We keep hearing the same thing from mid-sized packing plants: two people per shift stack cartons by hand, backs go, and a fenced industrial robot takes floor they don't have. I want a collaborative palletizing robot cell that stands between two pallets, with a short infeed conveyor holding two cartons ready. Cartons are typically 420 x 440 x 310 mm and weigh up to 50 kg. It has to carry that at 1,800 mm reach, build stacks to 2,300 mm and place at least eight a minute. Pallets run up to 1,100 mm deep and 1,350 mm wide, 140 to 170 mm high, and drivers set them down up to 150 mm off sideways. It mustn't set a carton down where no pallet stands.

The part between the pallets can be 700 mm wide at most. Plants move these between lines, so no bolts in the floor and no forklift needed, and keep the whole thing with its infeed under 650 kg. People walk right up to it: no fence (the site brings its own scanner), no cables hanging off the arm, and neither arm nor carton may drop when someone hits stop or the power fails. Supply is single-phase 220 V from a 32 A socket, 6,700 W at most, plus 6 bar air. IP54. Some customers will fit their own grippers, so the tool end must be ISO 9409-1-63-4-M6.

We expect about 200 a year. It's a middle-priced product: cost matters, but not at the expense of the arm. Processes and suppliers are up to you.

# The design

**What the stack and the unbolted floor ask**

The farthest carton lies on a 1,350 mm pallet standing 150 mm off. Its centre is 1,580 mm out and 350 mm along, so 1,618 mm from the base axis. With the gripper chosen below, the wrist axis works 336 mm above the carton's top: from 786 mm (first layer, 140 mm pallet) to 2,636 mm.

Masses of links are estimates until the first cell is weighed. A 50 kg carton and a 12 kg gripper give 62 kg at the wrist.

**Getting from the first layer to the top one**

1. **Five axes.** Cartons stay level, so the arm needs base, shoulder, elbow, a wrist that keeps the tool plumb, and a turning tool. A linkage could level the tool without a wrist motor, but its rods close like scissors beside people.

2. **The arm stands on a 500 mm lift.** The links are 985 and 805 mm. A fixed shoulder at the best height, 1,711 mm, has to work 925 mm up and down. That leaves √(1,790² − 925²) = 1,532 mm, or 1,547 mm in plan with the tool's 208 mm side offset: 71 mm short. With the lift the shoulder stands at 1,474 to 1,974 mm and reaches 1,666 mm at the bottom layer and 1,676 mm at the top.

3. **A ball screw drives it.** The 1 kW motor gives 3.18 N m; through a 2:1 belt and a 10 mm lead, at 85%, that is 3,400 N. The laden column weighs about 206 kg, or 2,020 N. If the belt broke, the motor's brake would hold nothing, so an 8 N m brake sits on the screw itself, which the load turns with 3.2 N m less friction.

4. **A welded mast guides the column.** It carries two size 30 rails with four blocks. A 215 mm square sleeve covers the column over the whole stroke, so no ledge closes on the roof, and the gap round it is 4 mm.

**Standing without bolts**

5. **A T-shaped base.** It is 600 mm wide between the pallets, with a 1,640 mm cross beam at the conveyor's end. With feet only 246 mm either side of the middle, the stretched arm would tip it: the shoulder's 1,480 N m are 151 kg m, and 151 − 122 kg × 0.246 m = 121, against 444 kg × 0.246 m = 109. With feet on the beam, the tipping line passes 486 mm from the base axis: 151 − 122 × 0.486 = 92 kg m against 444 kg × 0.45 m = 200, since the centre of those 444 kg lies a little toward the operator's end.

6. **Swing speed is limited.** I estimate that the laden cell, with its arm stretched level, would rock from 130 deg/s with the lift down and from 110 with it up, so the controller holds the base to 100 with a carton and 180 without. Laden and raised, the base must turn slower; how much has to be worked out with its brake closing in mid-swing, and for the lowered lift too.

7. **Four castors** take the cell when its feet are wound up. The front pair is 240 mm apart, the rear pair 1,200 mm, on brackets behind the beam, which is too low to stand on them. The arm must be folded and the lift down; I put the cell's centre then about 700 mm up and 35 mm off the middle. With 240 mm at the back too, and the wheels' 22 mm trail turned inward, 120 − 22 − 35 = 63 mm would be left, and the cell would tip at 5 degrees. With 1,200 mm the tipping line passes 328 mm from the base axis. The centre lies toward the operator's end, which costs 28 mm: 328 − 28 − 22 − 35 = 243 mm, or 19 degrees. The feet just above the floor catch a tilt.

**Torque at each joint**

8. **One joint design in three sizes.** Each has a hollow strain-wave gear, a frameless motor, a crossed-roller bearing and a power-off brake.

| Joint | Needs | Rated (motor × ratio × 0.85) |
|---|---|---|
| Shoulder | 1,480 N m | 12.73 × 160 × 0.85 = 1,732 |
| Elbow | 580 N m | 4.77 × 160 × 0.85 = 649 |
| Wrist | 9 N m with the carton 18 mm off centre, plus about 120 from the carton while the base swings it at 100 deg/s | 1.27 × 80 × 0.85 = 87, peak 255 |
| Tool | no weight, only turning | 87 |
| Base | no weight, only swinging | 3.18 × 100 × 0.85 = 271, peak 800 |

At 120:1 the shoulder would get 1,299 and the elbow 487 N m, both too little. The motors are sized at 25 to 27 N m per litre inside the air gap: the shoulder's 100 mm × 65 mm is 0.51 litre, or 12.8 N m at 25.

9. **Brakes and bearings.** The shoulder's brake holds 13 × 160 = 2,080 N m, the elbow's 1,120. The arm's weight tilts the base's bearing most: it bears 77 kN × 74 mm = 5,700 N m against about 1,500.

10. **Cast tubes for links.** The upper arm is 124 mm across with a 6 mm wall where the stress is highest: 1,220 N m / 62,600 mm³ = 19 MPa, against about 60 that sand-cast A356-T6 bears in fatigue.

**Holding the carton and the lines**

11. **36 bellows cups in two banks.** A clamp would need gaps between cartons on the stack. All the cups land on the carton; at 0.6 bar they pull 36 × 75 = 2,700 N against 490. The stop circuit leaves the vacuum on, and the ejector's suction valve is open without power.

12. **Four lines run inside the arm**: motor supply, control, EtherCAT and air. They pass a tube through each hollow shaft, and an energy chain in the cabinet follows the lift.

**Making 200 a year**

- Housings, links and foot: A356, sand cast, machined at the joints. The housings and links need cores, and 200 to 400 pieces a year don't pay for dies.
- Base, mast and column: S235, laser-cut plate and sawn tube, welded; rail and block seats are ground after welding.
- Cabinet: 2 mm DC01, laser cut and folded; its top is drawn in a press.
- Joint caps: ABS V0, injection moulded, 400 a year of each size.
- Casings, shafts and flanges: turned from bar.
- Bought: gears, motors, brakes, bearings, drives, guideways, screw, cups, ejector, rollers and electrics.

**Building and servicing it**

1. Weld the base; fit castors and feet.
2. Screw on the mast, its rails and blocks, then the column with its drive.
3. Fit the wired mounting plate, then lower the cabinet over the column.
4. Build each joint as a cartridge on the bench and draw it into its housing with one ring of screws.
5. Lower the arm's plate with its sleeve through the roof, then bolt on the foot. Join the links from the base joint outward and lower the arm onto the foot. Thread the lines and close the caps last.
6. Fit the gripper; roll the conveyor into place and lock its castors.

The door opens on the electrics and a hatch in the back on the lift. The caps come off with four screws each.

**Check against the brief**

- 50 kg: met with the tool plumb. The shoulder needs 1,480 of its 1,732 N m and the elbow 580 of its 649, and their gears bear 1,570 and 590 as the mean of a cycle. Missed with the tool held level, which stacking never needs: the carton alone would then load the wrist with 50 × 9.81 × 0.491 = 241 N m, far over its 87.
- 1,800 mm reach: met with the tool plumb, √(1,790² + 208²) = 1,802 mm. An upper arm of 970 mm would miss it by 13 mm: √(1,775² + 208²) = 1,787 mm.
- 2,300 mm stack: met for reach, with a condition. The shoulder's cap sweeps about 440 mm from the axis and a pallet can start at 306, so beside a high stack the arm works flipped over the top. One full stack should leave before the other passes the shoulder; whether the plants can work that way must be asked of the buyer.
- Eight cartons a minute: to be tested. Quarter turns take 0.9 s laden, longer with the lift up, and 0.5 s empty, plus acceleration, of 7.5 s.
- Pallets: met for size and presence; a sensor on each side looks at 130 mm, into the deck of any pallet from 140 to 170 mm high whose deck is at least 40 mm thick. The buyer has yet to say whether all of them are. Missed for pallets that stand off sideways: nothing measures by how much, so their points must be taught again, and beyond about 130 mm a pallet touches only the outer of its two stops and can stand askew. Distance sensors on each side must measure offset and skew for the controller; where they find room behind the skirt, and how they see a pallet that touches it, has to be worked out.
- Infeed for two cartons: met, 1,168 mm long, where two take 2 × 440 = 880 mm at most.
- 700 mm between pallets: met, 600.
- No bolts: missed until the base's laden speeds are worked out, with the lift up and down; the margin with the lift up is thin and must be tried.
- No forklift: met by estimate, with the arm folded and the lift down for moving. The conveyor rolls on four lockable castors, since its 75 kg or so are too much for two people to carry.
- 650 kg: to be weighed. The estimate is 570 to 600, and the air tank and sensors still to be added may take 50 at most.
- No fence: to be tested. The scanner has its input, but contact forces must be measured. At 1.75 rad/s × 1.62 m = 2.8 m/s a carton would hurt, so the scanner calls up a safely limited speed in all drives, in the arm's over EtherCAT. How low it must be, the measured forces decide. Past its limit switches the lift creeps at 20 mm/s, and its force isn't limited there; a torque limit wouldn't help on the way down, where the column's own 2,020 N press. So there the safety controller stops the cell as soon as the scanner sees anyone near.
- No hanging cables: met on the arm; two short vacuum hoses show on the gripper.
- Nothing drops: met on a stop, and on a power failure as long as the air stays on. Missed when the compressor stops too: an air tank behind a check valve must then feed the ejector until the carton is secured. The ejector needs a saving valve that works without power, or it would soon empty the tank, whose size has to be worked out and tried on leaky cartons.
- Supply: to be tested, with a cap in the controller. The six motors' 5,800 W and the controls' 480 W would make 6,280 W before losses; the limit is 6,700 W, or 30.5 A. The plain rectifier draws more amperes than its watts suggest: at a power factor of about 0.65, 30.5 A carry 30.5 × 220 × 0.65 = 4,360 W. So the controller adds up what the drives report and holds the motors' sum to what the 30.5 A leave. The cap is set by measuring the current on the first cell, and may cost time in the cycle. The 6 bar air feeds the ejector through a filter regulator; whether that keeps 0.6 bar of vacuum on leaky cartons has to be tried.
- ISO tool face: met for screws, dowel, 40 mm recess and 80 mm outside, so tools can centre on either. At 88 mm, which the joint would allow, they could centre only in the recess.
- IP54: missed until the tool joint's tube is sealed, and then to be tested. Door, hatch, roof, joints and cable holes have seals. Water could also get in past the cap screws and through the latch's slot, so each of these screws has a sealing washer, and the latch lies on a bead of sealant and has an O-ring on its spindle. The tool joint's tube is open to the gripper and ends just short of the grommet above it, so water could pass up it into the joint: it still needs a plug that seals round its two lines and lets them twist.
- Price: not costed; quotes for 200 a year must settle it before release.

Two things need a supplier's word: the motor windings, and 3,200 rpm for the greased shoulder gear.

Open points, none of them in the model below yet:

- hold up its release: swing speed, distance sensors, air tank with its saving valve, plug for the tool joint's tube

design.py (build123d, millimetres) builds the pieces and their assembly, and ends with product, the parts list, where each made piece names the folder of its shop programs. Its other words: bodies: what moves as one, the first standing still; joins: how the copies of a body hold; joints: a tree, each at 0 in the pose drawn; stops: copies that meet at the end of a range; couples: gears, screws, belts and cables; cables: drawn only; order: each copy with the way it comes from, and how far; show: about six seconds of the product at work; bends: pressed aside as the other moves; yearly: how many are made in a year; spec: the ratings, loads, sizes and flows of such a product; drives: what moves each axis; tools: tool points with their payload; unit: two parts of one bought reducer or screw; tolerances: datums, sizes and fits that matter, by piece. Part 1 of 5:

FILE: design.py
"""Collaborative palletizing cell: a five-axis arm on a lift, for 50 kg at 1,800 mm, with its cabinet, base and conveyor."""

from collections import defaultdict
from functools import cache
from math import asin, cos, degrees, hypot, radians, sin, sqrt, tan
from types import SimpleNamespace
from typing import NamedTuple

from build123d import *


# ---------------------------------------------------------------- arm
SHOULDER_Z, UPPER_ARM, FOREARM = 1474, 985, 805
UPPER_ARM_RISE, FOREARM_FALL = 38, 69.5
RUNNING_GAP = 1  # between a neck and the link that it turns
PILOT_PLAY, SPIGOT_PLAY, GLUE_PLAY, BEARING_FIT = 0.04, 0.1, 0.06, 0.01  # on the diameter; the last is k5
SEAT_PLAY = 0.15  # a joint's cartridge is centred in itself, and the housing centres it only for the lip seal
LEAD_IN, DRAFT, CAST_STOCK = 0.5, 1.5, 3
SLOT_TRAVEL = 1  # a dowel that only clocks lies in a slot, which leaves the centring to the pilot or the other dowel

JOINT_TABLE = {  # large, medium, small
    "name": ("Large", "Medium", "Small"),
    "neck_d": (200, 152, 120),
    "barrel_d": (204, 158, 126),
    "nose_d": (176, 136, 110),  # the barrel's bulge, opposite the branch
    "nose_y": (56, 38, 32),
    "neck": (125, 112, 92),  # from here on: heights from the branch's axis
    "step": (70, 62, 52),
    "seam_high": (106, 82, 65),
    "seam_low": (46, 37, 25),
    "top": (174, 130, 108),
    "branch": (123, 105, 84),
    "cap_round": (14, 12, 10),
    "step_round": (7, 6, 5),
    "wall": (7, 6, 6),
    "spigot_d": (180, 136, 106),  # link to link
    "spigot_l": (18, 16, 16),
    "rim": (13, 11, 9),
    "socket_screws": ((24, 6, 20), (20, 5, 16), (12, 5, 12)),  # count, thread, length: enough for friction to carry the arm's moment
    "socket_dowel": ((6, 16), (5, 14), (4, 12)),  # two clock each link and take its torque; their holes are reamed through socket and spigot together, and the pair is marked
    "land_d": (175, 125, 95),  # under the lip seal: hard anodised, and polished to Ra 0.4
    "mouth_d": (192, 140, 110),  # round it
    "seal_w": (8, 7, 7),
    "gear_d": (190, 138, 107),  # crossed-roller output bearing
    "roller_d": (148, 104, 78),
    "roller_w": (25, 16, 14),
    "roller_kn": ((49, 77), (22, 33), (10, 14)),  # dynamic and static: the large one tilts under 3,600 and 5,700 N m, where the loaded arm gives 1,500
    "out_d": (140, 98, 72),
    "pilot_d": (64, 44, 28),
    "gear_face": (14, 12, 10),  # its front, from the neck's face
    "out_pcd": (108, 76, 58),
    "out_screws": ((12, 12, 30), (12, 8, 25), (8, 6, 20)),  # class 12.9, as are the cup's, since friction carries the torque
    "gear_size": (58, 40, 25),  # high-torque strain-wave set with a cup
    "gear_l": (68, 52, 36),
    "spline_w": (35, 26, 18),
    "flex_d": (147, 102, 63),
    "boss": ((111, 10), (74, 8), (48, 5)),  # the cup's: across, thick
    "cup_pcd": (92, 60, 38),
    "cup_screws": ((12, 12, 25), (12, 8, 20), (8, 5, 12)),
    "wave_l": (24, 16, 12),
    "ring": (16, 15, 12),  # the housing's shoulder
    "ring_pcd": (174, 125, 97),
    "ring_screws": ((16, 8, 110), (16, 6, 90), (8, 5, 65)),
    "casing_d": (154, 108, 82),  # motor
    "end_wall": (10, 9, 8),
    "floor_sunk": (2, 3, 2),  # the casing's floor, under its flange's back
    "casing_screws": ((4, 5, 90), (4, 4, 70), (4, 3, 50)),  # they keep the cartridge together
    "shield_t": (5, 3, 14),
    "shield_hub": (5, 5, 0),  # the rear bearing's seat reaches this far toward the rotor, inside the end winding
    "shield_screws": ((4, 4, 12), (4, 3, 10), (4, 3, 20)),
    "stator_d": (140, 96, 70),
    "stator_l": (65, 50, 26),
    "shaft_d": (50, 40, 35),
    "rotor_seat_d": (54, 44, 38),
    "flats": (46, 36, 31),  # across them, at both ends of the rotor shaft
    "circlip": ((45.5, 1.75), (36, 1.75), (31.3, 1.2)),  # DIN 471 on its nose: the groove's root, and the ring's thickness
    "bearing": (("6810", 65, 7), ("6808", 52, 7), ("6707", 44, 5)),  # type, outside, width
    "tube_d": (31, 26, 21),
    "tail_bearing": (("6706", 37, 4), ("6705", 32, 4), ("6704", 27, 4)),  # carries the wire tube in the rotor shaft, and shuts the grease in
    "brake_d": (96, 74, 54),
    "brake_l": (28, 23, 18),
    "brake_watts": (20, 14, 8),
    "brake_torque": (13, 7, 3),  # N m: through the gear it holds the full load, and stays under what the gear bears in a crash
    "brake_pcd": (84, 64, 46),
    "brake_screws": ((3, 4, 30), (3, 3, 25), (3, 3, 20)),
    "post_r": (63, 45, 33.5),  # the boards' standoffs and spacers
    "spacer_d": (24, 14, 10),  # thick, to lead the servo drive's heat into the motor's casing
    "drive_screws": ((3, 4, 60), (3, 4, 55), (3, 3, 50)),
}
TUBE_WALL, WEB_AT, PILOT_L, SPRING_L, WINDING = 2, -2, 3, 2, 6
WINDING_GAP, LINER = 3, (8, 0.25)  # for the 310 V bus: air beyond each end winding, and the insulating strip round it (wide, thick)
STATOR_LEDGE, HUB_WALL = 2, 3  # the stator's stop in the motor's casing, and the end shield's hub round its bearing
TUBE_BUSH, TUBE_END_GAP, TAIL_PLAY = (1, 12), 1, 0.02  # the wire tube's rubber seat (wall, long), its float along the axis, and the bond round its bearing
RETAINER_T, RETAINER_RIM, RETAINER_SCREWS, SHIELD_THREAD = 3, 9, (4, 3, 10), 8
BOARD_T, BOARD_M, ENCODER_ROOM, DRIVE_ROOM, DRIVE_T, PLUG_H, LEAD_NOTCH = 1.6, 3, 10, 12, 4, 5, 8
TRACK_R, RING_D, RING_GAP, RING_T, SET_SCREW = 24.3, 55, 1.5, 5.5, (3, 6)  # encoder rings with 64 and 63 pole pairs, one on each side of the board
CAP_WALL, CAP_DRAFT, CAP_BOSS, CAP_SCREW_IN, CAP_M, GASKET_T = 3, 1, 13, 10, 4, 1
CAP_WASHER = (4.5, 7, 1)  # it seals the screw's hole: bore, across, thick
BAND_T, BAND_STRETCH, DOWEL_D = 2.2, 2.4, 6
O_CORD, O_GROOVE = 2, (1.5, 2.7, 1.5)  # the groove: under the bore, wide, from the mouth
DRIVE_HOLE_ROOM, GROMMET_T, NOSE_FLOOR = 6, 2, 12


class Size(SimpleNamespace):
    """One column of the joint table, with the stations that follow from it."""

    __hash__ = object.__hash__

    def __init__(self, column, **changed):
        super().__init__(**{key: row[column] for key, row in JOINT_TABLE.items()})
        self.bearing_type, self.bearing_d, self.bearing_w = self.bearing
        self.slope_from, self.slope_to = -round(0.225 * self.neck_d), self.neck_d / 4
        self.slope = degrees(asin((self.seam_high - self.seam_low) / hypot(self.seam_high - self.seam_low, self.slope_to - self.slope_from)))
        self.cup_at = self.gear_face + self.roller_w
        self.gear_back = self.cup_at + self.gear_l
        self.spline_at, self.front_bearing = self.gear_back - self.spline_w, self.gear_back - PILOT_L
        self.wave_back = self.front_bearing - RETAINER_T - 1
        self.seat = self.gear_back + self.end_wall
        self.floor, self.ledge_d = self.seat - self.floor_sunk, self.stator_d - 2 * STATOR_LEDGE
        self.stator_at = self.floor + WINDING_GAP + WINDING
        self.shield_at = self.stator_at + self.stator_l + WINDING + WINDING_GAP
        self.rear_bearing, self.casing_end = self.shield_at - self.shield_hub, self.shield_at + PILOT_L
        self.shield_back = self.casing_end + self.shield_t
        self.brake_back = self.shield_back + self.brake_l
        self.board_at, self.board_d = self.brake_back + ENCODER_ROOM, self.casing_d - 4
        self.shaft_end, self.output_ring_at, self.drive_at = self.board_at - RING_GAP - 2, self.board_at + BOARD_T + RING_GAP, self.board_at + DRIVE_ROOM
        self.stack_d, self.nest_d, self.shoulder_bore = self.gear_d - 2, self.roller_d + 4, self.casing_d + 4
        self.journal_d, self.shaft_bore, self.dowel_r = self.tube_d - 1, self.tube_d + 3, self.out_d / 2 - 8
        self.bush_d = self.tube_d + 2 * TUBE_BUSH[0]
        vars(self).update(changed)
        self.ring_top = self.seat + self.ring


LARGE, MEDIUM, SMALL = Size(0), Size(1), Size(2)
RIGID = Size(1, seat=46, ring=16, seal_w=0, ring_screws=(16, 6, 30))  # the corner housing takes the forearm's spigot in place of a gear


class Drive(NamedTuple):
    name: str
    size: Size
    watts: int
    rpm: int  # up to which it gives its rated torque
    top_rpm: int  # to which it runs on with less
    ratio: int
    speed: int  # degrees a second
    air_gap_d: int  # the stator's bore
    stack: int  # length of the laminations
    peak: int  # N m: three times the motor's rating, or what the reducer bears again and again
    grams: tuple  # stator, rotor


# They are rated at 1,730 and 650, and their gears bear 1,570 and 590 as the mean of a cycle, half of which is unladen, and 4,450 and 1,530 in a crash.
DRIVES = BASE, SHOULDER, ELBOW, WRIST, TOOL = (
    Drive("Base", LARGE, 1000, 3000, 3200, 100, 180, 90, 20, 800, (1600, 550)),
    Drive("Shoulder", LARGE, 2000, 1500, 3200, 160, 120, 100, LARGE.stator_l, 2390, (3650, 2420)),
    Drive("Elbow", MEDIUM, 1000, 2000, 4000, 160, 150, 70, MEDIUM.stator_l, 800, (1300, 820)),
    Drive("Wrist", SMALL, 400, 3000, 3200, 80, 210, 48, 26, 255, (430, 110)),
    Drive("Tool", SMALL, 400, 3000, 3200, 80, 210, 48, 26, 255, (430, 110)),
)
GEAR_EFFICIENCY = 0.85

# Outside of the two tubes: radius at each distance from the joint that they start at.
UPPER_ARM_ROWS = ((100, LARGE.branch), (84, 154), (69, 205), (62, 300), (61, 490), (63, 700), (68, 795), (76, UPPER_ARM - MEDIUM.branch))
FOREARM_ROWS = ((76, MEDIUM.neck + LEAD_IN), (63, 160), (51, 225), (48, 400), (47, 590), (51, 670), (60, FOREARM - SMALL.branch))
LINK_WALL = 6

FOOT_D, FOOT_FLANGE, FOOT_FLANGE_T, FOOT_FLOOR = 212, 244, 8, 16
FOOT_RIB, FOOT_WINDOW, FOOT_WINDOW_CORNER, FOOT_WINDOW_Z, FOOT_WINDOW_TURN = 14, (70, 28), 7, 32, 15
RIM_PCD, RIM_TURN, RIM_SEAT = 228, 30, 1.5  # four screws on the flange, each beside a rib
FOOT_PCD, FOOT_BORE, FOOT_DOWEL = 120, 70, 8
TOOL_D, TOOL_L, TOOL_PCD, TOOL_RECESS = 80, 28, 63, (40, 6)  # ISO 9409-1-63-4-M6

# ---------------------------------------------------------------- gripper
STEM_D, STEM_L, STEM_BORE, STEM_HEAD, STEM_FOOT = 50, 100, 25, (78, 12), (84, 12)
STEM_PCD, STEM_PILOT = 67, 4
BRIDGE_SIZE, BRIDGE_POCKET = (146, 386, 18), (104, 115, 8, 12)  # the pocket: wide, long, deep, corner
BANK_Y, BANK_L, BANK_W, BANK_H, BANK_LID_T = 138, 254, 134, 44, 8
BANK_WALL, BANK_WEB, BANK_WEB_Y, BANK_SCREW_X = 7, 10, 22, 63
END_COVER, END_GASKET = (140, 52, 10), (1.5, 1.2)  # the gasket: as cut, and squeezed
CUP_D, CUP_H, CUP_GRID, CUP_PITCH, NIPPLE_H = 40, 46, (6, 3), (42, 44), 8
G18 = (9.728, 0.907)  # G1/8 pipe thread: outside, pitch
EJECTOR_SIZE, EJECTOR_SCREW_X, EJECTOR_PORT, EJECTOR_DROP = (120, 56, 46), 52, 5, 20  # it hangs low enough for fingers to plug it
NIPPLE_STEM, NIPPLE_BEAD, CUP_STRETCH = (10, 7), (14, 3), 0.4  # across and long; the cup snaps over the bead
CARTON_SIZE, CARTON_OFF = (420, 440, 310), -18

# ---------------------------------------------------------------- base
BASE_REAR, BASE_FRONT, BASE_HALF, BASE_BOTTOM, BASE_TOP = -570, 770, 300, 34, 214
DECK_T, SKIRT_T = 10, 4
SILL, CROSS_TUBE, CROSS_TUBE_X = (100, 120, 4), (100, 100, 4), (-480, -100, 340, 660)  # wide, high, wall
BEAM, BEAM_HALF, TUBE_CORNER = (100, 180, 4), 820, 8
SILL_Y, SILL_BOTTOM = BASE_HALF - SKIRT_T - SILL[0] / 2, BASE_TOP - DECK_T - SILL[1]
KEEL_Y, BEAM_X = SILL_Y - SILL[0] / 2, BASE_REAR - BEAM[0] / 2
FRONT_FOOT_X, FOOT_DISC, FOOT_PLATE, BEAM_FOOT_Y, BEAM_PLATE = 705, 23, (130, 100, 15), 765, (70, 70, 15)
PALLET_SENSOR_Y, PALLET_SENSOR_Z, SENSOR_NUT_T = 560, 130, 4  # it faces the deck of any pallet from 140 to 170 high
PALLET_STOP, PALLET_STOP_Y, PALLET_STOP_Z = (60, 110, 10), (400, 720), 50  # pads that keep the pallets off sensors and feet
CASTOR_AT, CASTOR_BRACKET_L = ((BEAM_X - 115, 600), (CROSS_TUBE_X[-1], 120)), 100  # rear and front pair; the rear one stands wide, on brackets behind the beam
CASTOR_WHEEL, CASTOR_TRAIL, CASTOR_CLEAR = (60, 44), 22, 3  # the cell rolls on them when its feet are wound up
DECK_SCREW_AT = [(-450, y) for y in (-180, 180)]  # they close the threads for the site's cable clips
DECK_CABLE_HOLE, BEAM_CABLE_HOLE = (480, 60, 40), (70, 24)  # place, across
DECK_CABLES = ((Vector(0, -4), 4), (Vector(0, 4), 4), (Vector(9, 0), 9))  # of the pallet sensors and the conveyor: place in the deck's hole, across
PALLET_L, PALLET_H, PALLET_DECK = 1075, 169, 45
PALLET_X = BASE_REAR + PALLET_STOP[2] + PALLET_L / 2
NEAR_PALLET = ((-1426, -1235), (-930, -710), (-460, -BASE_HALF - 6))  # its runners, from y to y; the last ends at the skirt
FAR_PALLET, FORK_TUNNEL = ((440, 700), (960, 1240), (1505, 1764)), (230, 84, 535, 38)  # wide, high, apart, over the floor

# ---------------------------------------------------------------- cabinet
CAB_REAR, CAB_FRONT, CAB_HALF, CAB_TOP, CAB_KNEE, CAB_SLOPE = -230, 770, 220, 1243, 200, 22.5
SHEET_T, BEND_R, CAB_FLANGE = 2, 2, 20
FRONT_CORNER, REAR_CORNER, TOP_EDGE, KNEE_R = 42, 18, 12, 60
SIDE_FROM, SIDE_TO, TOP_SKIRT = -200, 724, 25  # ground weld seams
REAR_SEAM = CAB_TOP - TOP_SKIRT
FRONT_SEAM = round(CAB_TOP - (CAB_FRONT - CAB_KNEE) * tan(radians(CAB_SLOPE))) - TOP_SKIRT
FLOOR_BAR, CAB_SCREW_Y = (25, 10, 340), 140  # wide, high, long
DOOR_LEFT, DOOR_RIGHT, DOOR_BOTTOM, DOOR_TOP, DOOR_KNEE, DOOR_GAP = 90, 700, 265, 1101, 347, 5
DOOR_DEPTH, FRAME_DEPTH, HINGE_Z, HINGE_L = 14, 18, (400, 960), 60
LATCH_AT, LATCH_SIZE, LATCH_SPINDLE = (657, 672), (26, 122), 40
ISOLATOR_Z, ISOLATOR_SIZE, VENT_Z, VENT_SIZE, FAN_SIZE, FAN_PITCH = 765, 76, 515, 155, 120, 105
OUTLET_AT, EARTH_AT = (60, 1050), (260, 350)  # on the far side
MAINS_AT, AIR_AT = (180, 280), (180, 335)  # in the back, away from the pallets
HATCH, HATCH_Z, HATCH_LAP, HATCH_SCREW_OUT, HATCH_ROWS, HATCH_SEAL = (320, 720), 760, 28, 18, 5, (8, 2)  # in the back, to grease and set the lift
DOOR_EARTH_AT, EARTH_STUD = (160, 340), (12, 1)  # inside the door; long, collar
SCREEN_AT, SCREEN_BEZEL, SCREEN_GLASS, SCREEN_BODY = 290, (290, 345, 14), (258, 312), (250, 305, 40)  # along the console from the knee
GLASS_T, GLASS_ROOM, TAPE = 2, 1.5, (8, 1)
LAMP_ROW, BUTTON_ROW, BUTTON_PITCH, BUTTON_D = 58, 505, 57, 22
PANEL_X, PANEL_Y, PANEL_TOP, PANEL_T = (300, 720), 174, 960, 4  # mounting plate
STAY_X, STAY_T, STAY_GRIP = (420, 620), 5, 25
DIN_RAIL_Z, DUCT_Z, DIN_RAIL_L, PANEL_MID = (865, 430), (775, 505), 320, 530

# ---------------------------------------------------------------- lift
LIFT_STROKE, SCREW_LEAD, PULLEY_TEETH, BELT_PITCH = 500, 10, (28, 56), 5
COLUMN, COLUMN_WALL, COLUMN_CORNER, HEAD_T = 160, 5, 10, 20
COLUMN_TOP, ARM_PLATE = CAB_TOP + 5, (215, 6)  # clear of the roof when the drive's peak force squeezes the buffers by 2.5
SLEEVE_GAP, SLEEVE_CORNER = 4, BEND_R + SHEET_T  # between the column's sleeve and the roof: too narrow for a finger (ISO 13857)
FOOT_Z = COLUMN_TOP + ARM_PLATE[1]
FOOT_H = SHOULDER_Z - LARGE.neck - RUNNING_GAP - FOOT_Z
PLATE_T, SPACER_L, BUFFER_POST, BUFFER_L = 12, 52, 70, 20  # the spacers leave room to take off belt and pulleys
MAST_BOTTOM = BASE_TOP + PLATE_T
DRIVE_PLATE_TOP = MAST_BOTTOM + SPACER_L + PLATE_T
NUT_PLATE_Z = DRIVE_PLATE_TOP + BUFFER_POST + BUFFER_L
COLUMN_BOTTOM, HARNESS_HOLE, SCREW_GUARD = NUT_PLATE_Z + PLATE_T, (690, 50), (80, 1.5, 600)  # height, across; across, wall, long
CHAIN_D, CHAIN_R, CHAIN_REACH, CHAIN_X, CHAIN_Z, CHAIN_LOOP_Z = 34, 150, 47, 35, (900, 640), 620  # energy chain; its ends' heights on the mounting plate and the column
CARRIAGE_X, CARRIAGE_HALF, CARRIAGE_TOP = -COLUMN / 2 - PLATE_T, 150, 728
SLEEVE_BOTTOM = CARRIAGE_TOP + 2  # at the top of the stroke it is still 10 under the wiper
RAIL, RAIL_Y, RAIL_FROM, RAIL_L, RAIL_PITCH, RAIL_SEAT = (28, 26), 120, 350, 880, 80, 0.4  # size 30 profile rail
BLOCK, BLOCK_PITCH, BLOCK_Z = (60, 97, 45), 40, (435, 675)
MAST_X, MAST_T, MAST_HALF, MAST_TOP, RIB_T = CARRIAGE_X - BLOCK[2] + 2 * RAIL_SEAT, 15, 165, 1232, 8
MAST_FOOT_X, MOTOR_X, PULLEY_Z, PULLEY_W, BELT_W = (-200, 290), 189, DRIVE_PLATE_TOP - 40, 24, 15
SPACER_AT = [(x, y) for x in (-45, 255) for y in (-115, 115)]
MAST_SCREW_AT = [(-178, 0)] + [(x, y) for x in (-178, 20, 110, 200) for y in (-132, 132)]
BUFFER_Y, TOP_BUFFER_X = 65, MAST_X + 18
STOP_BLOCK, STOP_Z = (25, 70, 20), COLUMN_BOTTOM + LIFT_STROKE + BUFFER_L  # the sleeve passes in front of it
CREEP = (110, 25)  # past a limit switch the lift creeps toward its buffers at 20 mm/s
LIMIT_Z = (COLUMN_BOTTOM + CREEP[0], CARRIAGE_TOP + LIFT_STROKE - CREEP[1])
BALL_NUT_PCD, SUPPORT_D, SUPPORT_H, SUPPORT_PCD = 65, 75, 28, 58  # bolt-on bearing ZKLF 2575
SCREW_BRAKE, BRAKE_HUB = (90, 32), (36, 28)  # across, high: on the ball screw itself, so that the load doesn't hang on the belt
MOTOR_FLANGE, MOTOR_PCD, MOTOR_PILOT, BELT_SETTING = (80, 10), 90, (70, 3), 20  # the motor slides by the last, and the belt then lifts over the pulleys' rims
TENSION_BLOCK, JACK_SCREW = (15, 50, 12), (5, 35)  # the screw pushes the motor out, and backs up its four bolts

# ---------------------------------------------------------------- conveyor
CONVEYOR_X, CONVEYOR_Y, CONVEYOR_HALF, CONVEYOR_Z, CONVEYOR_T = (-1890, -722), -141, 338, (248, 616), 3
INSIDE_HALF = CONVEYOR_HALF - CONVEYOR_T
ROLLER_D, ROLLER_Z, ROLLER_PITCH, ROLLERS = 60, 524, 94, 12
ROLLER_X = [-802 - k * ROLLER_PITCH for k in range(ROLLERS)]
GROOVES, GROOVE_ROOT, ROUND_BELT, DRIVEN_ROLLER, GEARMOTOR_Z = (22, 40, 58), 50, 5, 7, 374  # from the near side
LEG, LEG_X, LEG_PLATE, CROSS_TIE_Z = 50, (-1840, -772), (100, 50, 8), 140
TIE_ROD_X, TIE_ROD_Z, TIE_ROD_D, COUPLER = (-812, -1188), 320, 16, (36, 130)
BRACKET_X, BRACKET_Z, BRACKET_DEPTH = ROLLER_X[4:10], 446, 85
GUIDE, GUIDE_SCREW_X, SENSOR_X, SENSOR_Z = (25, 45, 4), (-1755, -1305, -855), (-1663, -1182), 560
GUIDE_MITRE = 60  # its first end leads a carton in
SENSOR_SCREW, SENSOR_LEAD, SENSOR_LENS, SENSOR_SCREW_PITCH = -16, -3, 12, 12  # along the conveyor, and one screw over the other
HANGER_X, HANGER = (-1700, -1230), (40, 60, 150)  # wide, drop, reach

# ================================================================ features
PITCH = {3: 0.5, 4: 0.7, 5: 0.8, 6: 1, 8: 1.25, 10: 1.5, 12: 1.75, 16: 2, 20: 2.5}
CLEARANCE = {3: 3.4, 4: 4.5, 5: 5.5, 6: 6.6, 8: 9, 10: 11, 12: 13.5}
CAP_HEAD = {3: 5.5, 4: 7, 5: 8.5, 6: 10, 8: 13, 10: 16, 12: 18}
BUTTON_HEAD = {4: (7.6, 2.2), 5: (9.5, 2.75), 6: (10.5, 3.3), 8: (14, 4.4)}
NUT = {5: (8, 4.7), 6: (10, 5.2), 20: (30, 18)}
SUNK = 0.4  # a countersunk head lies this far under a round face
X, Y, Z = Vector(1, 0, 0), Vector(0, 1, 0), Vector(0, 0, 1)
ON_BASE = (Align.CENTER, Align.CENTER, Align.MIN)
UNDER = (Align.CENTER, Align.CENTER, Align.MAX)


class Drilled(NamedTuple):
    at: Vector
    way: Vector
    d: float
    depth: float
    through: bool = True
    pitch: float = 0  # tapped
    reamed: bool = False
    seat: tuple = (0, 0)  # counterbore: across, deep
    sink: float = 0  # countersink, across

    @property
    def core(self):
        return round(self.d - self.pitch + 1e-6, 1)

    @property
    def drill_depth(self):
        return self.depth + (0 if self.through else 3 * self.pitch)


class DowelSlot(NamedTuple):
    """It lies along x, and goes down from its mouth."""

    at: Vector
    dowel_d: float
    depth: float

    @property
    def shape(self):
        with BuildSketch() as sketch:
            SlotCenterToCenter(SLOT_TRAVEL, self.dowel_d + PILOT_PLAY)
        return sketch.sketch


def cut_slot(slot):
    extrude(Pos(slot.at) * slot.shape, slot.depth, dir=-Z, mode=Mode.SUBTRACT)


def clear(points, way, m, depth, seat=0):
    return [Drilled(Vector(p), way, CLEARANCE[m], depth, seat=(CAP_HEAD[m] + 1, seat) if seat else (0, 0)) for p in points]


def tapped(points, way, m, depth, through=True, pitch=None):
    return [Drilled(Vector(p), way, m, depth, through, pitch or PITCH[m]) for p in points]


def plain(points, way, d, depth, through=True, reamed=False):
    return [Drilled(Vector(p), way, d, depth, through, reamed=reamed) for p in points]


def circle(pcd, count, z=0, start=0):
    return [Vector(pcd / 2, 0, z).rotate(Axis.Z, start + k * 360 / count) for k in range(count)]


def level(points, z):
    return [Vector(x, y, z) for x, y in points]


def square(x, y, z=0):
    return [Vector(a * x / 2, b * y / 2, z) for a in (-1, 1) for b in (-1, 1)]


def moved(holes, place):
    return [h._replace(at=(place * Pos(h.at)).position, way=(place * Pos(h.way)).position - place.position) for h in holes]


def drill(holes):
    """Cuts the holes from the part that is being built."""
    tools = []
    for h in holes:
        mouth = Plane(h.at, z_dir=h.way)
        tools.append(Solid.make_cylinder(h.d / 2, h.depth, mouth))
        if h.drill_depth > h.depth:
            tools.append(Solid.make_cylinder(h.core / 2, h.drill_depth, mouth))
        if h.seat[1]:
            tools.append(Solid.make_cylinder(h.seat[0] / 2, h.seat[1], mouth))
        if h.sink:
            tools.append(Solid.make_cone(h.sink / 2, 1, h.sink / 2 - 1, mouth))
    if tools:
        add(tools, mode=Mode.SUBTRACT)


def broken(points):
    """Corners (diameter, z) of a turned section as (radius, z); a third number chamfers that corner."""
    spots, corners = [Vector(p[0] / 2, p[1]) for p in points], []
    for k, p in enumerate(points):
        beside = (spots[k - 1], spots[(k + 1) % len(spots)])
        corners += [spots[k] + (other - spots[k]).normalized() * p[2] for other in beside] if len(p) > 2 else [spots[k]]
    return [(round(c.X, 4), round(c.Y, 4)) for c in corners]


def outline(points, plane=Plane.XY):
    with BuildSketch(plane) as sketch:
        with BuildLine():
            Polyline(*points, close=True)
        make_face()
    return sketch.sketch


def section(points):
    return outline(broken(points), Plane.XZ)


def sleeve(bore, d, start, end):
    return [(bore, start), (d, start), (d, end), (bore, end)]


def turned(points, holes=()):
    with BuildPart() as piece:
        revolve(section(points), Axis.Z)
        drill(holes)
    return piece.part


def rectangle(x0, x1, y0, y1):
    return [(x0, y0), (x1, y0), (x1, y1), (x0, y1)]


def plate(corners, t, holes=(), windows=(), corner=0):
    """A flat piece on z = 0. Windows are (x, y, wide, high, corner radius)."""
    with BuildPart() as piece:
        with BuildSketch() as blank:
            add(outline(corners))
            if corner:
                fillet(blank.vertices(), corner)
            for x, y, wide, high, radius in windows:
                with Locations((x, y)):
                    RectangleRounded(wide, high, radius, mode=Mode.SUBTRACT)
        extrude(amount=t)
        drill(holes)
    return piece.part


def box_tube(size, length, holes=(), corner=TUBE_CORNER):
    """Rectangular hollow section along z, from 0."""
    wide, high, wall = size
    with BuildPart() as tube:
        with BuildSketch():
            RectangleRounded(wide, high, corner)
            RectangleRounded(wide - 2 * wall, high - 2 * wall, corner - wall, mode=Mode.SUBTRACT)
        extrude(amount=length)
        drill(holes)
    return tube.part


def folded_edge(start, end, t, r, height, up=True):
    """A flange folded square from a sheet on z = 0 that lies left of start to end; height is taken over the sheet."""
    start, end = Vector(start), Vector(end)
    along = (end - start).normalized()
    turn = 1 if up else -1
    face = Plane(start + Z * (0 if up else t), x_dir=along.cross(Z), z_dir=-along * turn)
    with BuildPart() as flange:
        with BuildSketch(face):
            with Locations((0, r + t)):
                Circle(r + t)
                Circle(r, mode=Mode.SUBTRACT)
            Rectangle(r + t, r + t, align=Align.MIN, mode=Mode.INTERSECT)
            add(outline(rectangle(r, r + t, r + t, height)))
        extrude(amount=(end - start).length, dir=along)
    return flange.part


def folded_strip(middle_line, t, r, length):
    """A sheet section in the XY plane, given by the corners of its middle line, drawn along z."""
    with BuildPart() as strip:
        with BuildSketch():
            with BuildLine() as path:
                FilletPolyline(*middle_line, radius=r + t / 2)
            sides = [path.wire().offset_2d(t / 2, side=side, closed=False) for side in (Side.LEFT, Side.RIGHT)]
            tips = [sorted((side @ 0, side @ 1), key=lambda p: (p - Vector(middle_line[0])).length) for side in sides]
            make_face([*sides[0].edges(), *sides[1].edges(), *(Edge.make_line(a, b) for a, b in zip(*tips))])
        extrude(amount=length, dir=Z)
    return strip.part


# ================================================================ standard parts
@cache
def make_standard(kind, m, length=0):
    """Screws bear on z = 0 and point down; nuts and dowels stand on z = 0; an O-ring of bore m lies about it."""
    if kind == "ISO2338":
        return turned([(0, 0), (m, 0, m / 10), (m, length, m / 10), (0, length)])
    if kind == "CLINCH":
        return turned([(m, -0.9), (m + 1.4, -0.9), (m + 1.4, 0), (m + 3.7, 0), (m + 3.7, 2), (m, 2)])
    if kind == "ISO4026":
        return turned([(0, -length), (m, -length, 0.12 * m), (m, 0), (m / 2, 0), (m / 2, -0.4 * length), (0, -0.4 * length)])
    with BuildPart() as piece:
        if kind == "ORING":
            Torus((m + length) / 2, length / 2)
            return piece.part
        if kind == "ISO4032":
            with BuildSketch():
                RegularPolygon(NUT[m][0] / 2, 6, major_radius=False)
                Circle(m / 2, mode=Mode.SUBTRACT)
            extrude(amount=NUT[m][1])
            return piece.part
        if kind == "ISO4762":
            head, top = [(m, 0), (CAP_HEAD[m], 0), (CAP_HEAD[m], m, m / 10)], m
        elif kind == "ISO7380":
            across, top = BUTTON_HEAD[m]
            head = [(m, 0), (across, 0), (across, 0.15 * top), (0.8 * across, 0.65 * top), (0.7 * m, top)]
        else:
            head, top = [(m, -0.62 * m), (2.24 * m, 0)], 0
        revolve(section([(0, -length), (m, -length, m / 10), *head, (0, top)]), Axis.Z)
        with BuildSketch(Plane.XY.offset(top)):
            RegularPolygon(m * (0.4 if kind == "ISO4762" else 0.28), 6, major_radius=False)
        extrude(amount=-0.45 * m, mode=Mode.SUBTRACT)
    return piece.part


HEX_SPACER = {3: (5, 6), 4: (7, 8), 5: (8, 8), 8: (13, 12)}  # across, stud


@cache
def make_hex_spacer(m, length):
    """Male and female: the stud points down from z = 0."""
    with BuildPart() as spacer:
        with BuildSketch():
            RegularPolygon(HEX_SPACER[m][0] / 2, 6, major_radius=False)
        extrude(amount=length)
        Cylinder(m / 2, HEX_SPACER[m][1], align=UNDER)
        drill(plain([(0, 0, length)], -Z, m, 2.5 * m))
    return spacer.part


def make_ring_nut(d, across, height):
    with BuildPart() as nut:
        with BuildSketch():
            RegularPolygon(across / 2, 6, major_radius=False)
            Circle(d / 2, mode=Mode.SUBTRACT)
        extrude(amount=height)
    return nut.part


def make_grommet(hole, t, bore, holes=()):
    """For a wall from z = 0 to t: it is pushed in from above until its lip springs out."""
    return turned([(bore, -GROMMET_T), (hole, -GROMMET_T), (hole + 2, 0), (hole, 0), (hole, t), (hole + 4, t), (hole + 4, t + GROMMET_T), (bore, t + GROMMET_T)], holes)


def o_groove(bore, mouth, way):
    """Root diameter and both walls of an O-ring's groove, in a spigot that enters this bore at z = mouth; the cord is squeezed by a quarter."""
    deep, wide, land = O_GROOVE
    return round(bore - 2 * deep), mouth + way * land, mouth + way * (land + wide)


def cut_o_groove(root, start, end):
    revolve(section(sleeve(root, root + 2 * O_CORD, start, end)), Axis.Z, mode=Mode.SUBTRACT)


# ================================================================ joint housings and caps
# The joint's axis is z, with the neck down and the cap up; the branch points to -y.
def egg(j, inset=0, z=0):
    big, small = j.barrel_d / 2 - inset, j.nose_d / 2 - inset
    lean = asin((big - small) / j.nose_y)
    low, high = (big * cos(lean), big * sin(lean)), (small * cos(lean), j.nose_y + small * sin(lean))
    with BuildSketch(Plane.XY.offset(z)) as sketch:
        with BuildLine():
            ThreePointArc((-low[0], low[1]), (0, -big), low)
            Line(low, high)
            ThreePointArc(high, (0, j.nose_y + small), (-high[0], high[1]))
            Line((-high[0], high[1]), (-low[0], low[1]))
        make_face()
    return sketch.sketch


def above_seam(j, lift=0, x=0):
    far = 2 * j.neck_d
    line = [(-far, j.seam_high), (j.slope_from, j.seam_high), (j.slope_to, j.seam_low), (far, j.seam_low)]
    return outline([(y, z + lift) for y, z in line] + [(far, far), (-far, far)], Plane.YZ.offset(x))


def cap_posts(j):
    """Feet of the four posts that the cap is screwed to: two on the high seam, two on the low."""
    front, back = ((d / 2 - CAP_SCREW_IN) / sqrt(2) for d in (j.barrel_d, j.nose_d))
    return [Vector(side * front, -front, j.seam_high) for side in (-1, 1)] + [Vector(side * back, j.nose_y + back, j.seam_low) for side in (-1, 1)]


def branch_end(j):
    """A socket's own frame: its mouth on z = 0, looking up."""
    return Location(Plane((0, -j.branch, 0), x_dir=X, z_dir=-Y))


def socket_cuts(j):
    """What is machined from a socket: the bore for the spigot, and the rebate for the seal band."""
    bore = [(0, -j.spigot_l), (j.spigot_d, -j.spigot_l), (j.spigot_d, -LEAD_IN), (j.spigot_d + 2 * LEAD_IN, 0), (0, 0)]
    return [turned(bore), turned(sleeve(j.neck_d - 2 * BAND_T, j.neck_d + 2 * BAND_T, -j.spigot_l, 0))]


def radial(d, count, z, start):
    return [(p, Vector(-p.X, -p.Y).normalized()) for p in circle(d, count, z, start)]


def dowel_holes(j, d, z, depth, turn=0):
    return [h for p, way in radial(d, 2, z, turn) for h in plain([p], way, j.socket_dowel[0], depth, reamed=True)]


def socket_holes(j):
    """For the screws, then for the two dowels."""
    (count, m, _), outside, z = j.socket_screws, j.neck_d - 2 * BAND_T, -j.spigot_l / 2
    wall = (outside - j.spigot_d) / 2 + 1
    return [Drilled(p, way, CLEARANCE[m], wall, sink=2.24 * m + 2 * SUNK) for p, way in radial(outside, count, z, 180 / count)] + dowel_holes(j, outside, z, wall)


def spigot_holes(j, z, turn=0):
    count, m, _ = j.socket_screws
    return [h for p, way in radial(j.spigot_d, count, z, 180 / count) for h in tapped([p], way, m, j.rim + 1)] + dowel_holes(j, j.spigot_d, z, j.rim + 1, turn)


def ring_points(j, z):
    return circle(j.ring_pcd, j.ring_screws[0], z, 180 / j.ring_screws[0])


def ring_holes(j):
    """Spot-faced on the cap's side, for the screws that draw the cartridge, or the forearm, against the shoulder."""
    return clear(ring_points(j, j.ring_top - j.neck), -Z, j.ring_screws[1], j.ring, seat=1.5)


def post_holes(j):
    return tapped(cap_posts(j), -Z, CAP_M, 10, through=False)


def housing_outside(j, over=0):
    """The casting's outside, run on past its three machined ends by over."""
    with BuildPart() as body:
        extrude(egg(j, z=-j.step), j.step + j.seam_high + over)
        rise = j.barrel_d * tan(radians(DRAFT))
        extrude(outline([(-j.barrel_d, rise - j.step), (0, -j.step), (j.barrel_d, rise - j.step), (0, -j.neck)], Plane.XZ), j.barrel_d, both=True, mode=Mode.SUBTRACT)
        underside = [edge for face in body.faces() if face.normal_at().Z < -0.5 for edge in face.edges()]
        fillet([edge for edge in underside if underside.count(edge) == 1], j.step_round)
        Cylinder(j.neck_d / 2, j.neck + over, rotation=(0, 0, 90), align=UNDER)
        with BuildSketch(Plane.XZ.rotated((0, 90, 0))):
            Circle(j.neck_d / 2 - 0.1)
        extrude(amount=j.branch + over)
    return body.part


def housing_room(j, over=0):
    """What the sand core forms."""
    floor, rough = j.ring_top - j.neck, j.gear_d - 2 * CAST_STOCK
    with BuildPart() as room:
        with BuildSketch(Plane.XZ.rotated((0, 90, 0))):
            Circle(j.spigot_d / 2 - 5)
        extrude(amount=j.branch + over)
        with BuildSketch(Plane.XY.offset(NOSE_FLOOR - j.step)):  # the nose is hollow beside the gear
            add(egg(j, j.wall))
            Rectangle(0.7 * j.neck_d, j.neck_d, align=(Align.CENTER, Align.MIN), mode=Mode.INTERSECT)
        extrude(amount=j.step + max(floor, 0))
        with Locations((0, 0, floor)):
            Cylinder(j.neck_d / 2, j.neck, rotation=(0, 0, 90), align=UNDER, mode=Mode.SUBTRACT)
        extrude(egg(j, j.wall, floor), j.seam_high + over - floor)
        ledge = j.seat - j.neck - CAST_STOCK
        revolve(section([(0, -j.neck - over), (rough, -j.neck - over), (rough, ledge), (j.shoulder_bore, ledge), (j.shoulder_bore, floor), (0, floor)]), Axis.Z)
        for post in cap_posts(j):  # lugs for the posts
            with BuildSketch(Plane.XY.offset(post.Z - 18)):
                SlotCenterPoint((post.X * 1.5, post.Y), (post.X, post.Y), 12)
            extrude(amount=18 + CAST_STOCK, mode=Mode.SUBTRACT)
    return room.part


def neck_bores(j):
    """Steps (across, deep) from the neck's face: the seal's seat, the bearing's seat and the room for the gear. The corner housing has one."""
    return [(j.mouth_d, j.seal_w + 1), (j.gear_d + SEAT_PLAY, j.cup_at + 1), (j.gear_d - 1, j.seat)] if j.seal_w else [(j.gear_d, j.seat)]


@cache
def make_housing(j):
    mouth = neck_bores(j)[0][0]
    with BuildPart() as housing:
        add(housing_outside(j))
        add(housing_room(j, 1), mode=Mode.SUBTRACT)
        extrude(above_seam(j), j.barrel_d, both=True, mode=Mode.SUBTRACT)
        with Locations((0, 0, -j.neck)):
            for d, deep in neck_bores(j):
                Cylinder(d / 2, deep, align=ON_BASE, mode=Mode.SUBTRACT)
            Cone(mouth / 2 + LEAD_IN, mouth / 2, LEAD_IN, align=ON_BASE, mode=Mode.SUBTRACT)
        add([branch_end(j) * cut for cut in socket_cuts(j)], mode=Mode.SUBTRACT)
        drill(ring_holes(j) + post_holes(j) + moved(socket_holes(j), branch_end(j)))
    return housing.part


def cap_form(j, inset, start):
    """The cap's outside, or with an inset its inside, drawn down to start."""
    lean = tan(radians(CAP_DRAFT))
    with BuildPart() as form:
        extrude(egg(j, inset - (j.seam_low - start) * lean, start), j.top - inset - start, taper=CAP_DRAFT)
        fillet(form.edges().group_by(Axis.Z)[-1], j.cap_round - inset)
    return form.part


def cap_room(j, start):
    with BuildPart() as room:
        add(cap_form(j, CAP_WALL, start))
        with Locations(*[(p.X, p.Y, j.top - CAP_BOSS) for p in cap_posts(j)]):
            Cone(6.5, 6.8, CAP_BOSS, align=ON_BASE, mode=Mode.SUBTRACT)
        fillet([root for root in room.edges(Select.NEW) if (root @ 0.5).Z > j.top - CAP_BOSS + 0.1], CAP_WALL / 3)
    return room.part


def cap_wells(j):
    bottom = j.top - CAP_BOSS
    well = turned([(0, bottom), (CLEARANCE[CAP_M], bottom), (CLEARANCE[CAP_M] + 0.1, bottom + CAP_WALL), (8, bottom + CAP_WALL), (8.4, j.top + 1), (0, j.top + 1)])
    return [Pos(p.X, p.Y) * well for p in cap_posts(j)]


@cache
def make_cap(j):
    with BuildPart() as cap:
        add(cap_form(j, 0, j.seam_low))
        add([cap_room(j, j.seam_low - 1), *cap_wells(j)], mode=Mode.SUBTRACT)
        extrude(above_seam(j, GASKET_T), j.barrel_d, both=True, mode=Mode.INTERSECT)
    return cap.part

@cache
def make_cap_washer():
    return turned(sleeve(*CAP_WASHER[:2], 0, CAP_WASHER[2]))


@cache
def make_cap_gasket(j):
    """Drawn as fitted: the posts leave 1 of its 1.5."""
    with BuildPart() as gasket:
        extrude(egg(j, 0.5), j.top)
        extrude(egg(j, 4.5), j.top, mode=Mode.SUBTRACT)
        extrude(above_seam(j), j.barrel_d, both=True, mode=Mode.INTERSECT)
        extrude(above_seam(j, GASKET_T), j.barrel_d, both=True, mode=Mode.SUBTRACT)
    return gasket.part


def band_bore(j):
    return j.neck_d - 2 * BAND_T - BAND_STRETCH


@cache
def make_seal_band(j):
    """Stretched over the screws of a socket; its bore is drawn as made."""
    return turned(sleeve(band_bore(j), j.neck_d, -j.spigot_l, 0))


# ================================================================ inside a joint
# z runs from the neck's face toward the cap.
def out_points(j, z):
    return circle(j.out_pcd, j.out_screws[0], z, 180 / j.out_screws[0])


def flange_back(j):
    """From the seal's land round to the seat of the wire tube's bush."""
    end = j.gear_face + PILOT_L
    return [(j.land_d, j.gear_face - 1, 1), (j.out_d, j.gear_face - 1), (j.out_d, j.gear_face), (j.pilot_d - PILOT_PLAY, j.gear_face), (j.pilot_d - PILOT_PLAY, end, LEAD_IN),
            (j.bush_d + GLUE_PLAY, end, LEAD_IN), (j.bush_d + GLUE_PLAY, 0), (j.tube_d - 2 * TUBE_WALL, 0)]


def output_flange_section(j):
    tip, d, hollow = -RUNNING_GAP - j.spigot_l, j.spigot_d - SPIGOT_PLAY, j.spigot_d - 2 * j.rim
    return [(hollow, tip, LEAD_IN), (d, tip, 1), (d, -RUNNING_GAP), (j.land_d, -RUNNING_GAP), *flange_back(j), (j.tube_d - 2 * TUBE_WALL, WEB_AT, LEAD_IN), (hollow, WEB_AT)]


def output_flange_holes(j):
    return clear(out_points(j, WEB_AT), Z, j.out_screws[1], j.gear_face - WEB_AT)


def output_slot(j):
    return DowelSlot(Vector(j.dowel_r, 0, j.gear_face), DOWEL_D, 7)


def output_flange_threads(j):
    return spigot_holes(j, -RUNNING_GAP - j.spigot_l / 2)


def output_flange_groove(j):
    return o_groove(j.spigot_d, -RUNNING_GAP, -1)


@cache
def make_output_flange(j):
    with BuildPart() as flange:
        revolve(section(output_flange_section(j)), Axis.Z)
        cut_o_groove(*output_flange_groove(j))
        drill(output_flange_holes(j) + output_flange_threads(j))
        cut_slot(output_slot(j))
    return flange.part


def tool_flange_section():
    j, (recess, deep) = SMALL, TOOL_RECESS
    return [(recess, -TOOL_L, LEAD_IN), (TOOL_D, -TOOL_L, 1), (TOOL_D, 0), (j.land_d, 0), *flange_back(j), (j.tube_d - 2 * TUBE_WALL, deep - TOOL_L, LEAD_IN), (recess, deep - TOOL_L)]


def tool_flange_holes():
    j = SMALL
    return (clear(out_points(j, -TOOL_L), Z, j.out_screws[1], TOOL_L + j.gear_face, seat=TOOL_L + WEB_AT)
            + tapped(circle(TOOL_PCD, 4, -TOOL_L, 45), Z, 6, 14, through=False)
            + plain([(TOOL_PCD / 2, 0, -TOOL_L)], Z, DOWEL_D, 8, through=False, reamed=True))


def make_tool_flange():
    with BuildPart() as flange:
        revolve(section(tool_flange_section()), Axis.Z)
        drill(tool_flange_holes())
        cut_slot(output_slot(SMALL))
    return flange.part


def wire_tube_section(j):
    """Its far end is turned down for the tail bearing, which it is pressed home against, and for the output's encoder ring."""
    bore, seat, slim = j.tube_d - 2 * TUBE_WALL, j.journal_d + BEARING_FIT, j.journal_d - PILOT_PLAY
    shoulder, end = j.shaft_end - j.tail_bearing[2], j.output_ring_at + RING_T
    return [(bore, TUBE_END_GAP), (j.tube_d, TUBE_END_GAP, 1), (j.tube_d, shoulder), (seat, shoulder), (seat, j.shaft_end + 1), (slim, j.shaft_end + 2), (slim, end, LEAD_IN), (bore, end)]


@cache
def make_wire_tube(j):
    return turned(wire_tube_section(j))


@cache
def make_tube_bush(j):
    """Of 90 Shore A, bonded inside and out. It turns the wire tube without play and lets it tilt: 0.4 off line puts about 10 N on the tail bearing."""
    return turned(sleeve(j.tube_d + GLUE_PLAY, j.bush_d, 0, TUBE_BUSH[1]))


# The four lanes of the harness: across on each run from the cabinet outward, colour, and place in a wire tube of 17 bore.
POWER, CONTROL, BUS, AIR = "power", "control", "bus", "air"
LANE_D = {POWER: (7.5, 7.5, 7.5, 5, 5), CONTROL: (6.5, 6.5, 6.5, 5, 5, 5), BUS: (4.5,) * 5, AIR: (8,) * 6}
LANE_FINISH = {POWER: "orange rubber", CONTROL: "yellow rubber", BUS: "green rubber", AIR: "blue plastic"}
LANE_AT = {POWER: (0, -5.6), CONTROL: (5.3, -1.8), BUS: (-5.4, -1.8), AIR: (0, 4.2)}


def in_tube(j, lane, z):
    return Vector(LANE_AT[lane]) * (j.tube_d - 2 * TUBE_WALL) / 17 + Z * z


@cache
def make_harness_grommet(j):
    """Slit; it holds the lanes in the servo drive, so that their plugs are relieved and they twist along the tube and the link beyond."""
    holes = [h for lane, runs in LANE_D.items() for h in plain([in_tube(j, lane, -GROMMET_T)], Z, runs[0 if j is LARGE else -1], DRIVE_T + 2 * GROMMET_T)]
    return make_grommet(j.tube_d + DRIVE_HOLE_ROOM, DRIVE_T, 0, holes)


def stack_holes(j, z, depth):
    """Through a ring of the cartridge, for the ring screws and the casing screws."""
    return clear(ring_points(j, z), Z, j.ring_screws[1], depth) + clear(casing_points(j, z), Z, j.casing_screws[1], depth)


def casing_points(j, z):
    return circle(j.ring_pcd, j.casing_screws[0], z)


def roller_race(j, play):
    """The line between the output bearing's two rings."""
    d, ridge, edge = j.roller_d + play, j.roller_d + play + j.roller_w / 2, j.roller_w / 4 - play / 2
    return [(d, j.gear_face), (d, j.gear_face + edge), (ridge, j.gear_face + j.roller_w / 2), (d, j.cup_at - edge), (d, j.cup_at)]


def ring_threads(j):
    return tapped(ring_points(j, j.cup_at), -Z, j.ring_screws[1], j.roller_w)


def casing_screw_holes(j):
    _, m, length = j.casing_screws
    return clear(casing_points(j, j.gear_face), Z, m, j.roller_w, seat=j.seat - 1 - length - j.gear_face)


@cache
def make_output_bearing_outer(j):
    d, lip = j.gear_d - PILOT_PLAY, j.nest_d - PILOT_PLAY
    return turned([(d, j.cup_at, LEAD_IN), (d, j.gear_face, LEAD_IN), *roller_race(j, 0.1)[:-1], (j.roller_d + 0.1, j.cup_at + 2), (lip, j.cup_at + 2, 0.3), (lip, j.cup_at)], ring_threads(j) + casing_screw_holes(j))


def boss_points(j, z):
    return circle(j.cup_pcd, j.cup_screws[0], z)


def output_threads(j):
    return tapped(out_points(j, j.gear_face), Z, j.out_screws[1], j.roller_w) + tapped(boss_points(j, j.cup_at), -Z, j.cup_screws[1], j.roller_w)


@cache
def make_output_bearing_inner(j):
    """With its crossed rollers."""
    return turned([(j.pilot_d, j.cup_at, LEAD_IN), (j.pilot_d, j.gear_face, LEAD_IN), *roller_race(j, 0)], output_threads(j) + plain([(j.dowel_r, 0, j.gear_face)], Z, DOWEL_D, 6))


def gear_spacer_section(j):
    return [(j.nest_d, j.cup_at, LEAD_IN), (j.stack_d, j.cup_at, LEAD_IN), (j.stack_d, j.spline_at, LEAD_IN), (j.nest_d, j.spline_at, LEAD_IN)]


def gear_spacer_holes(j):
    return stack_holes(j, j.cup_at, j.spline_at - j.cup_at)


@cache
def make_gear_spacer(j):
    """Round the cup, between the output bearing and the rigid gear; it centres both."""
    return turned(gear_spacer_section(j), gear_spacer_holes(j))


@cache
def make_circular_spline(j):
    """The rigid gear, with a pilot for the spacer and a recess for the motor's casing."""
    bore, lip, recess = j.flex_d + 0.6, j.nest_d - PILOT_PLAY, j.front_bearing - LEAD_IN
    return turned([(bore, j.spline_at - PILOT_L), (lip, j.spline_at - PILOT_L, LEAD_IN), (lip, j.spline_at), (j.stack_d, j.spline_at, LEAD_IN), (j.stack_d, j.gear_back, LEAD_IN),
                   (j.nest_d, j.gear_back, LEAD_IN), (j.nest_d, recess), (bore, recess)], stack_holes(j, j.spline_at, j.spline_w))


def cup_holes(j):
    return clear(boss_points(j, j.cup_at + j.boss[1]), -Z, j.cup_screws[1], j.boss[1])


@cache
def make_flexspline(j):
    """The flexible cup; its boss is screwed to the output bearing's inner ring."""
    (boss, thick), pilot, floor, wall = j.boss, j.pilot_d - PILOT_PLAY, j.cup_at + PILOT_L, 1.5
    return turned([(j.shaft_bore, j.cup_at - PILOT_L), (pilot, j.cup_at - PILOT_L, LEAD_IN), (pilot, j.cup_at), (boss, j.cup_at), (boss, floor), (j.flex_d, floor), (j.flex_d, j.wave_back),
                   (j.flex_d - 2 * wall, j.wave_back), (j.flex_d - 2 * wall, floor + wall), (boss, floor + wall), (boss, j.cup_at + thick), (j.shaft_bore, j.cup_at + thick)], cup_holes(j))


def on_flats(j, bore, outside, holes=()):
    """A turned part whose bore has the rotor shaft's two flats."""
    low, high = outside[0][1], outside[-1][1]
    with BuildPart() as hub:
        revolve(section([(0, low), *outside, (0, high)]), Axis.Z)
        with BuildSketch(Plane.XY.offset(low)):
            Circle(bore / 2)
            Rectangle(j.flats, bore, mode=Mode.INTERSECT)
        extrude(amount=high - low, mode=Mode.SUBTRACT)
        drill(holes)
    return hub.part


@cache
def make_wave_generator(j):
    """Its hub lies against the front bearing's inner ring."""
    d, hub = j.flex_d - 3.1, j.rotor_seat_d
    return on_flats(j, j.shaft_d - 2, [(d, j.wave_back - j.wave_l, LEAD_IN), (d, j.wave_back), (hub, j.wave_back), (hub, j.front_bearing)])


def circlip_groove(j):
    """Root and both walls."""
    (root, t), wall = j.circlip, j.wave_back - j.wave_l
    return root, wall - t - 0.1, wall


@cache
def make_circlip(j):
    root, start, end = circlip_groove(j)
    with BuildPart() as ring:
        with BuildSketch(Plane.XY.offset(start + 0.1)):
            with Locations((0.8, 0)):
                Circle(root / 2 + 4)
            Circle(root / 2, mode=Mode.SUBTRACT)
            Rectangle(root, 4, align=(Align.MAX, Align.CENTER), mode=Mode.SUBTRACT)
        extrude(amount=j.circlip[1])
    return ring.part


def motor_casing_section(j):
    """Its flange is drawn against the housing's shoulder, and gives the motor's heat to it."""
    lip, stop, pilot = j.bearing_d - 3, j.front_bearing + j.bearing_w, j.nest_d - PILOT_PLAY
    return [(j.bearing_d, j.front_bearing, LEAD_IN), (pilot, j.front_bearing, LEAD_IN), (pilot, j.gear_back), (j.stack_d, j.gear_back, LEAD_IN), (j.stack_d, j.seat, LEAD_IN), (j.casing_d, j.seat),
            (j.casing_d, j.casing_end, LEAD_IN), (j.stator_d, j.casing_end, LEAD_IN), (j.stator_d, j.stator_at), (j.ledge_d, j.stator_at), (j.ledge_d, j.floor), (lip, j.floor), (lip, stop), (j.bearing_d, stop)]


def shield_points(j, z):
    return circle((j.casing_d + j.stator_d) / 2, j.shield_screws[0], z, 22.5)


def retainer_points(j, z):
    return circle(j.bearing_d + RETAINER_RIM, RETAINER_SCREWS[0], z, 45)


def motor_casing_holes(j):
    return (clear(ring_points(j, j.gear_back), Z, j.ring_screws[1], j.end_wall) + tapped(casing_points(j, j.gear_back), Z, j.casing_screws[1], j.end_wall)
            + tapped(retainer_points(j, j.front_bearing), Z, RETAINER_SCREWS[1], j.floor - j.front_bearing) + tapped(shield_points(j, j.casing_end), -Z, j.shield_screws[1], 12, through=False))


@cache
def make_motor_casing(j):
    return turned(motor_casing_section(j), motor_casing_holes(j))


def retainer_holes(j):
    m = RETAINER_SCREWS[1]
    return [Drilled(p, Z, CLEARANCE[m], RETAINER_T, sink=2.24 * m + 2 * SUNK) for p in retainer_points(j, 0)]


def retainer_blank(j):
    return turned(sleeve(j.bearing_d - 3, j.bearing_d + 2 * RETAINER_RIM, 0, RETAINER_T))


@cache
def make_bearing_retainer(j):
    """It holds the front bearing's outer ring against the wave generator's thrust."""
    with BuildPart() as retainer:
        add(retainer_blank(j))
        drill(retainer_holes(j))
    return retainer.part


def end_shield_section(j):
    lip, stop, pilot = j.bearing_d - 4, j.rear_bearing + j.bearing_w + SPRING_L, j.stator_d - PILOT_PLAY
    hub_d = j.bearing_d + 2 * HUB_WALL
    hub = [(hub_d, j.rear_bearing, LEAD_IN), (hub_d, j.shield_at)] if j.shield_hub else []
    return [(j.bearing_d, j.rear_bearing, LEAD_IN), *hub, (pilot, j.shield_at, LEAD_IN), (pilot, j.casing_end), (j.casing_d, j.casing_end, LEAD_IN), (j.casing_d, j.shield_back, LEAD_IN),
            (lip, j.shield_back, LEAD_IN), (lip, stop), (j.bearing_d, stop)]


def board_points(j, z=0):
    return circle(2 * j.post_r, 4, z, 45)


def spacer_points(j, z=0):
    """On three sides; the leads rise on the fourth, toward the nose."""
    return [Vector(j.post_r, 0, z).rotate(Axis.Z, angle) for angle in (0, 180, 270)]


def brake_points(j, z):
    return circle(j.brake_pcd, j.brake_screws[0], z, 270)


def end_shield_holes(j):
    """A thin shield is tapped through; no screw stands out of it toward the winding."""
    threads, web = ((brake_points, j.brake_screws[1]), (board_points, BOARD_M), (spacer_points, j.drive_screws[1])), j.shield_back - j.shield_at
    return (clear(shield_points(j, j.shield_back), -Z, j.shield_screws[1], j.shield_t)
            + [h for points, m in threads for h in tapped(points(j, j.shield_back), -Z, m, min(web, SHIELD_THREAD), through=web <= SHIELD_THREAD)])


@cache
def make_end_shield(j):
    """The motor's lead, with its plug on, is laid into the notch from the side."""
    with BuildPart() as shield:
        revolve(section(end_shield_section(j)), Axis.Z)
        with BuildSketch(Plane.XY.offset(j.rear_bearing)):
            SlotCenterPoint((0, j.casing_d / 2), (0, lead_r(j)), LEAD_NOTCH)
        extrude(amount=j.shield_back - j.rear_bearing, mode=Mode.SUBTRACT)
        drill(end_shield_holes(j))
    return shield.part


def lead_r(j):
    return j.stator_d / 2 - LEAD_NOTCH / 2 + 1


def rotor_shaft_section(j):
    nose, seat, hub, tail, collar = j.shaft_d - 2 - PILOT_PLAY, j.shaft_d + BEARING_FIT, j.shaft_d - 1 - PILOT_PLAY, j.shaft_d - 2 - PILOT_PLAY, j.shaft_d + 10
    start, root, shoulder = circlip_groove(j)[1] - 3, j.front_bearing + LEAD_IN, j.front_bearing + j.bearing_w
    tail_d, tail_w = j.tail_bearing[1] + TAIL_PLAY, j.tail_bearing[2]
    return [(j.shaft_bore, start), (nose, start, LEAD_IN), (nose, root), (seat, root, 0.3), (seat, shoulder), (j.rotor_seat_d, shoulder), (j.rotor_seat_d, j.stator_at - 4),
            (collar, j.stator_at - 4), (collar, j.stator_at), (j.rotor_seat_d, j.stator_at), (j.rotor_seat_d, j.rear_bearing, 0.3), (seat, j.rear_bearing), (seat, j.shield_back + 2),
            (hub, j.shield_back + 2), (hub, j.brake_back + 1), (tail, j.brake_back + 1), (tail, j.shaft_end, LEAD_IN), (tail_d, j.shaft_end, 0.3), (tail_d, j.shaft_end - tail_w), (j.shaft_bore, j.shaft_end - tail_w)]


def flat_roots(j):
    """Where the flats for the wave generator and for the brake's disc end."""
    return j.front_bearing + LEAD_IN, j.shield_back + 2


@cache
def make_rotor_shaft(j):
    with BuildPart() as shaft:
        revolve(section(rotor_shaft_section(j)), Axis.Z)
        root, start, end = circlip_groove(j)
        revolve(section(sleeve(root, j.shaft_d, start, end)), Axis.Z, mode=Mode.SUBTRACT)
        for z, align in zip(flat_roots(j), (UNDER, ON_BASE)):
            with Locations((0, 0, z)), GridLocations(j.flats - PILOT_PLAY + 4, 0, 2, 1):
                Box(4, j.shaft_d, 2 * j.brake_l, align=align, mode=Mode.SUBTRACT)
    return shaft.part
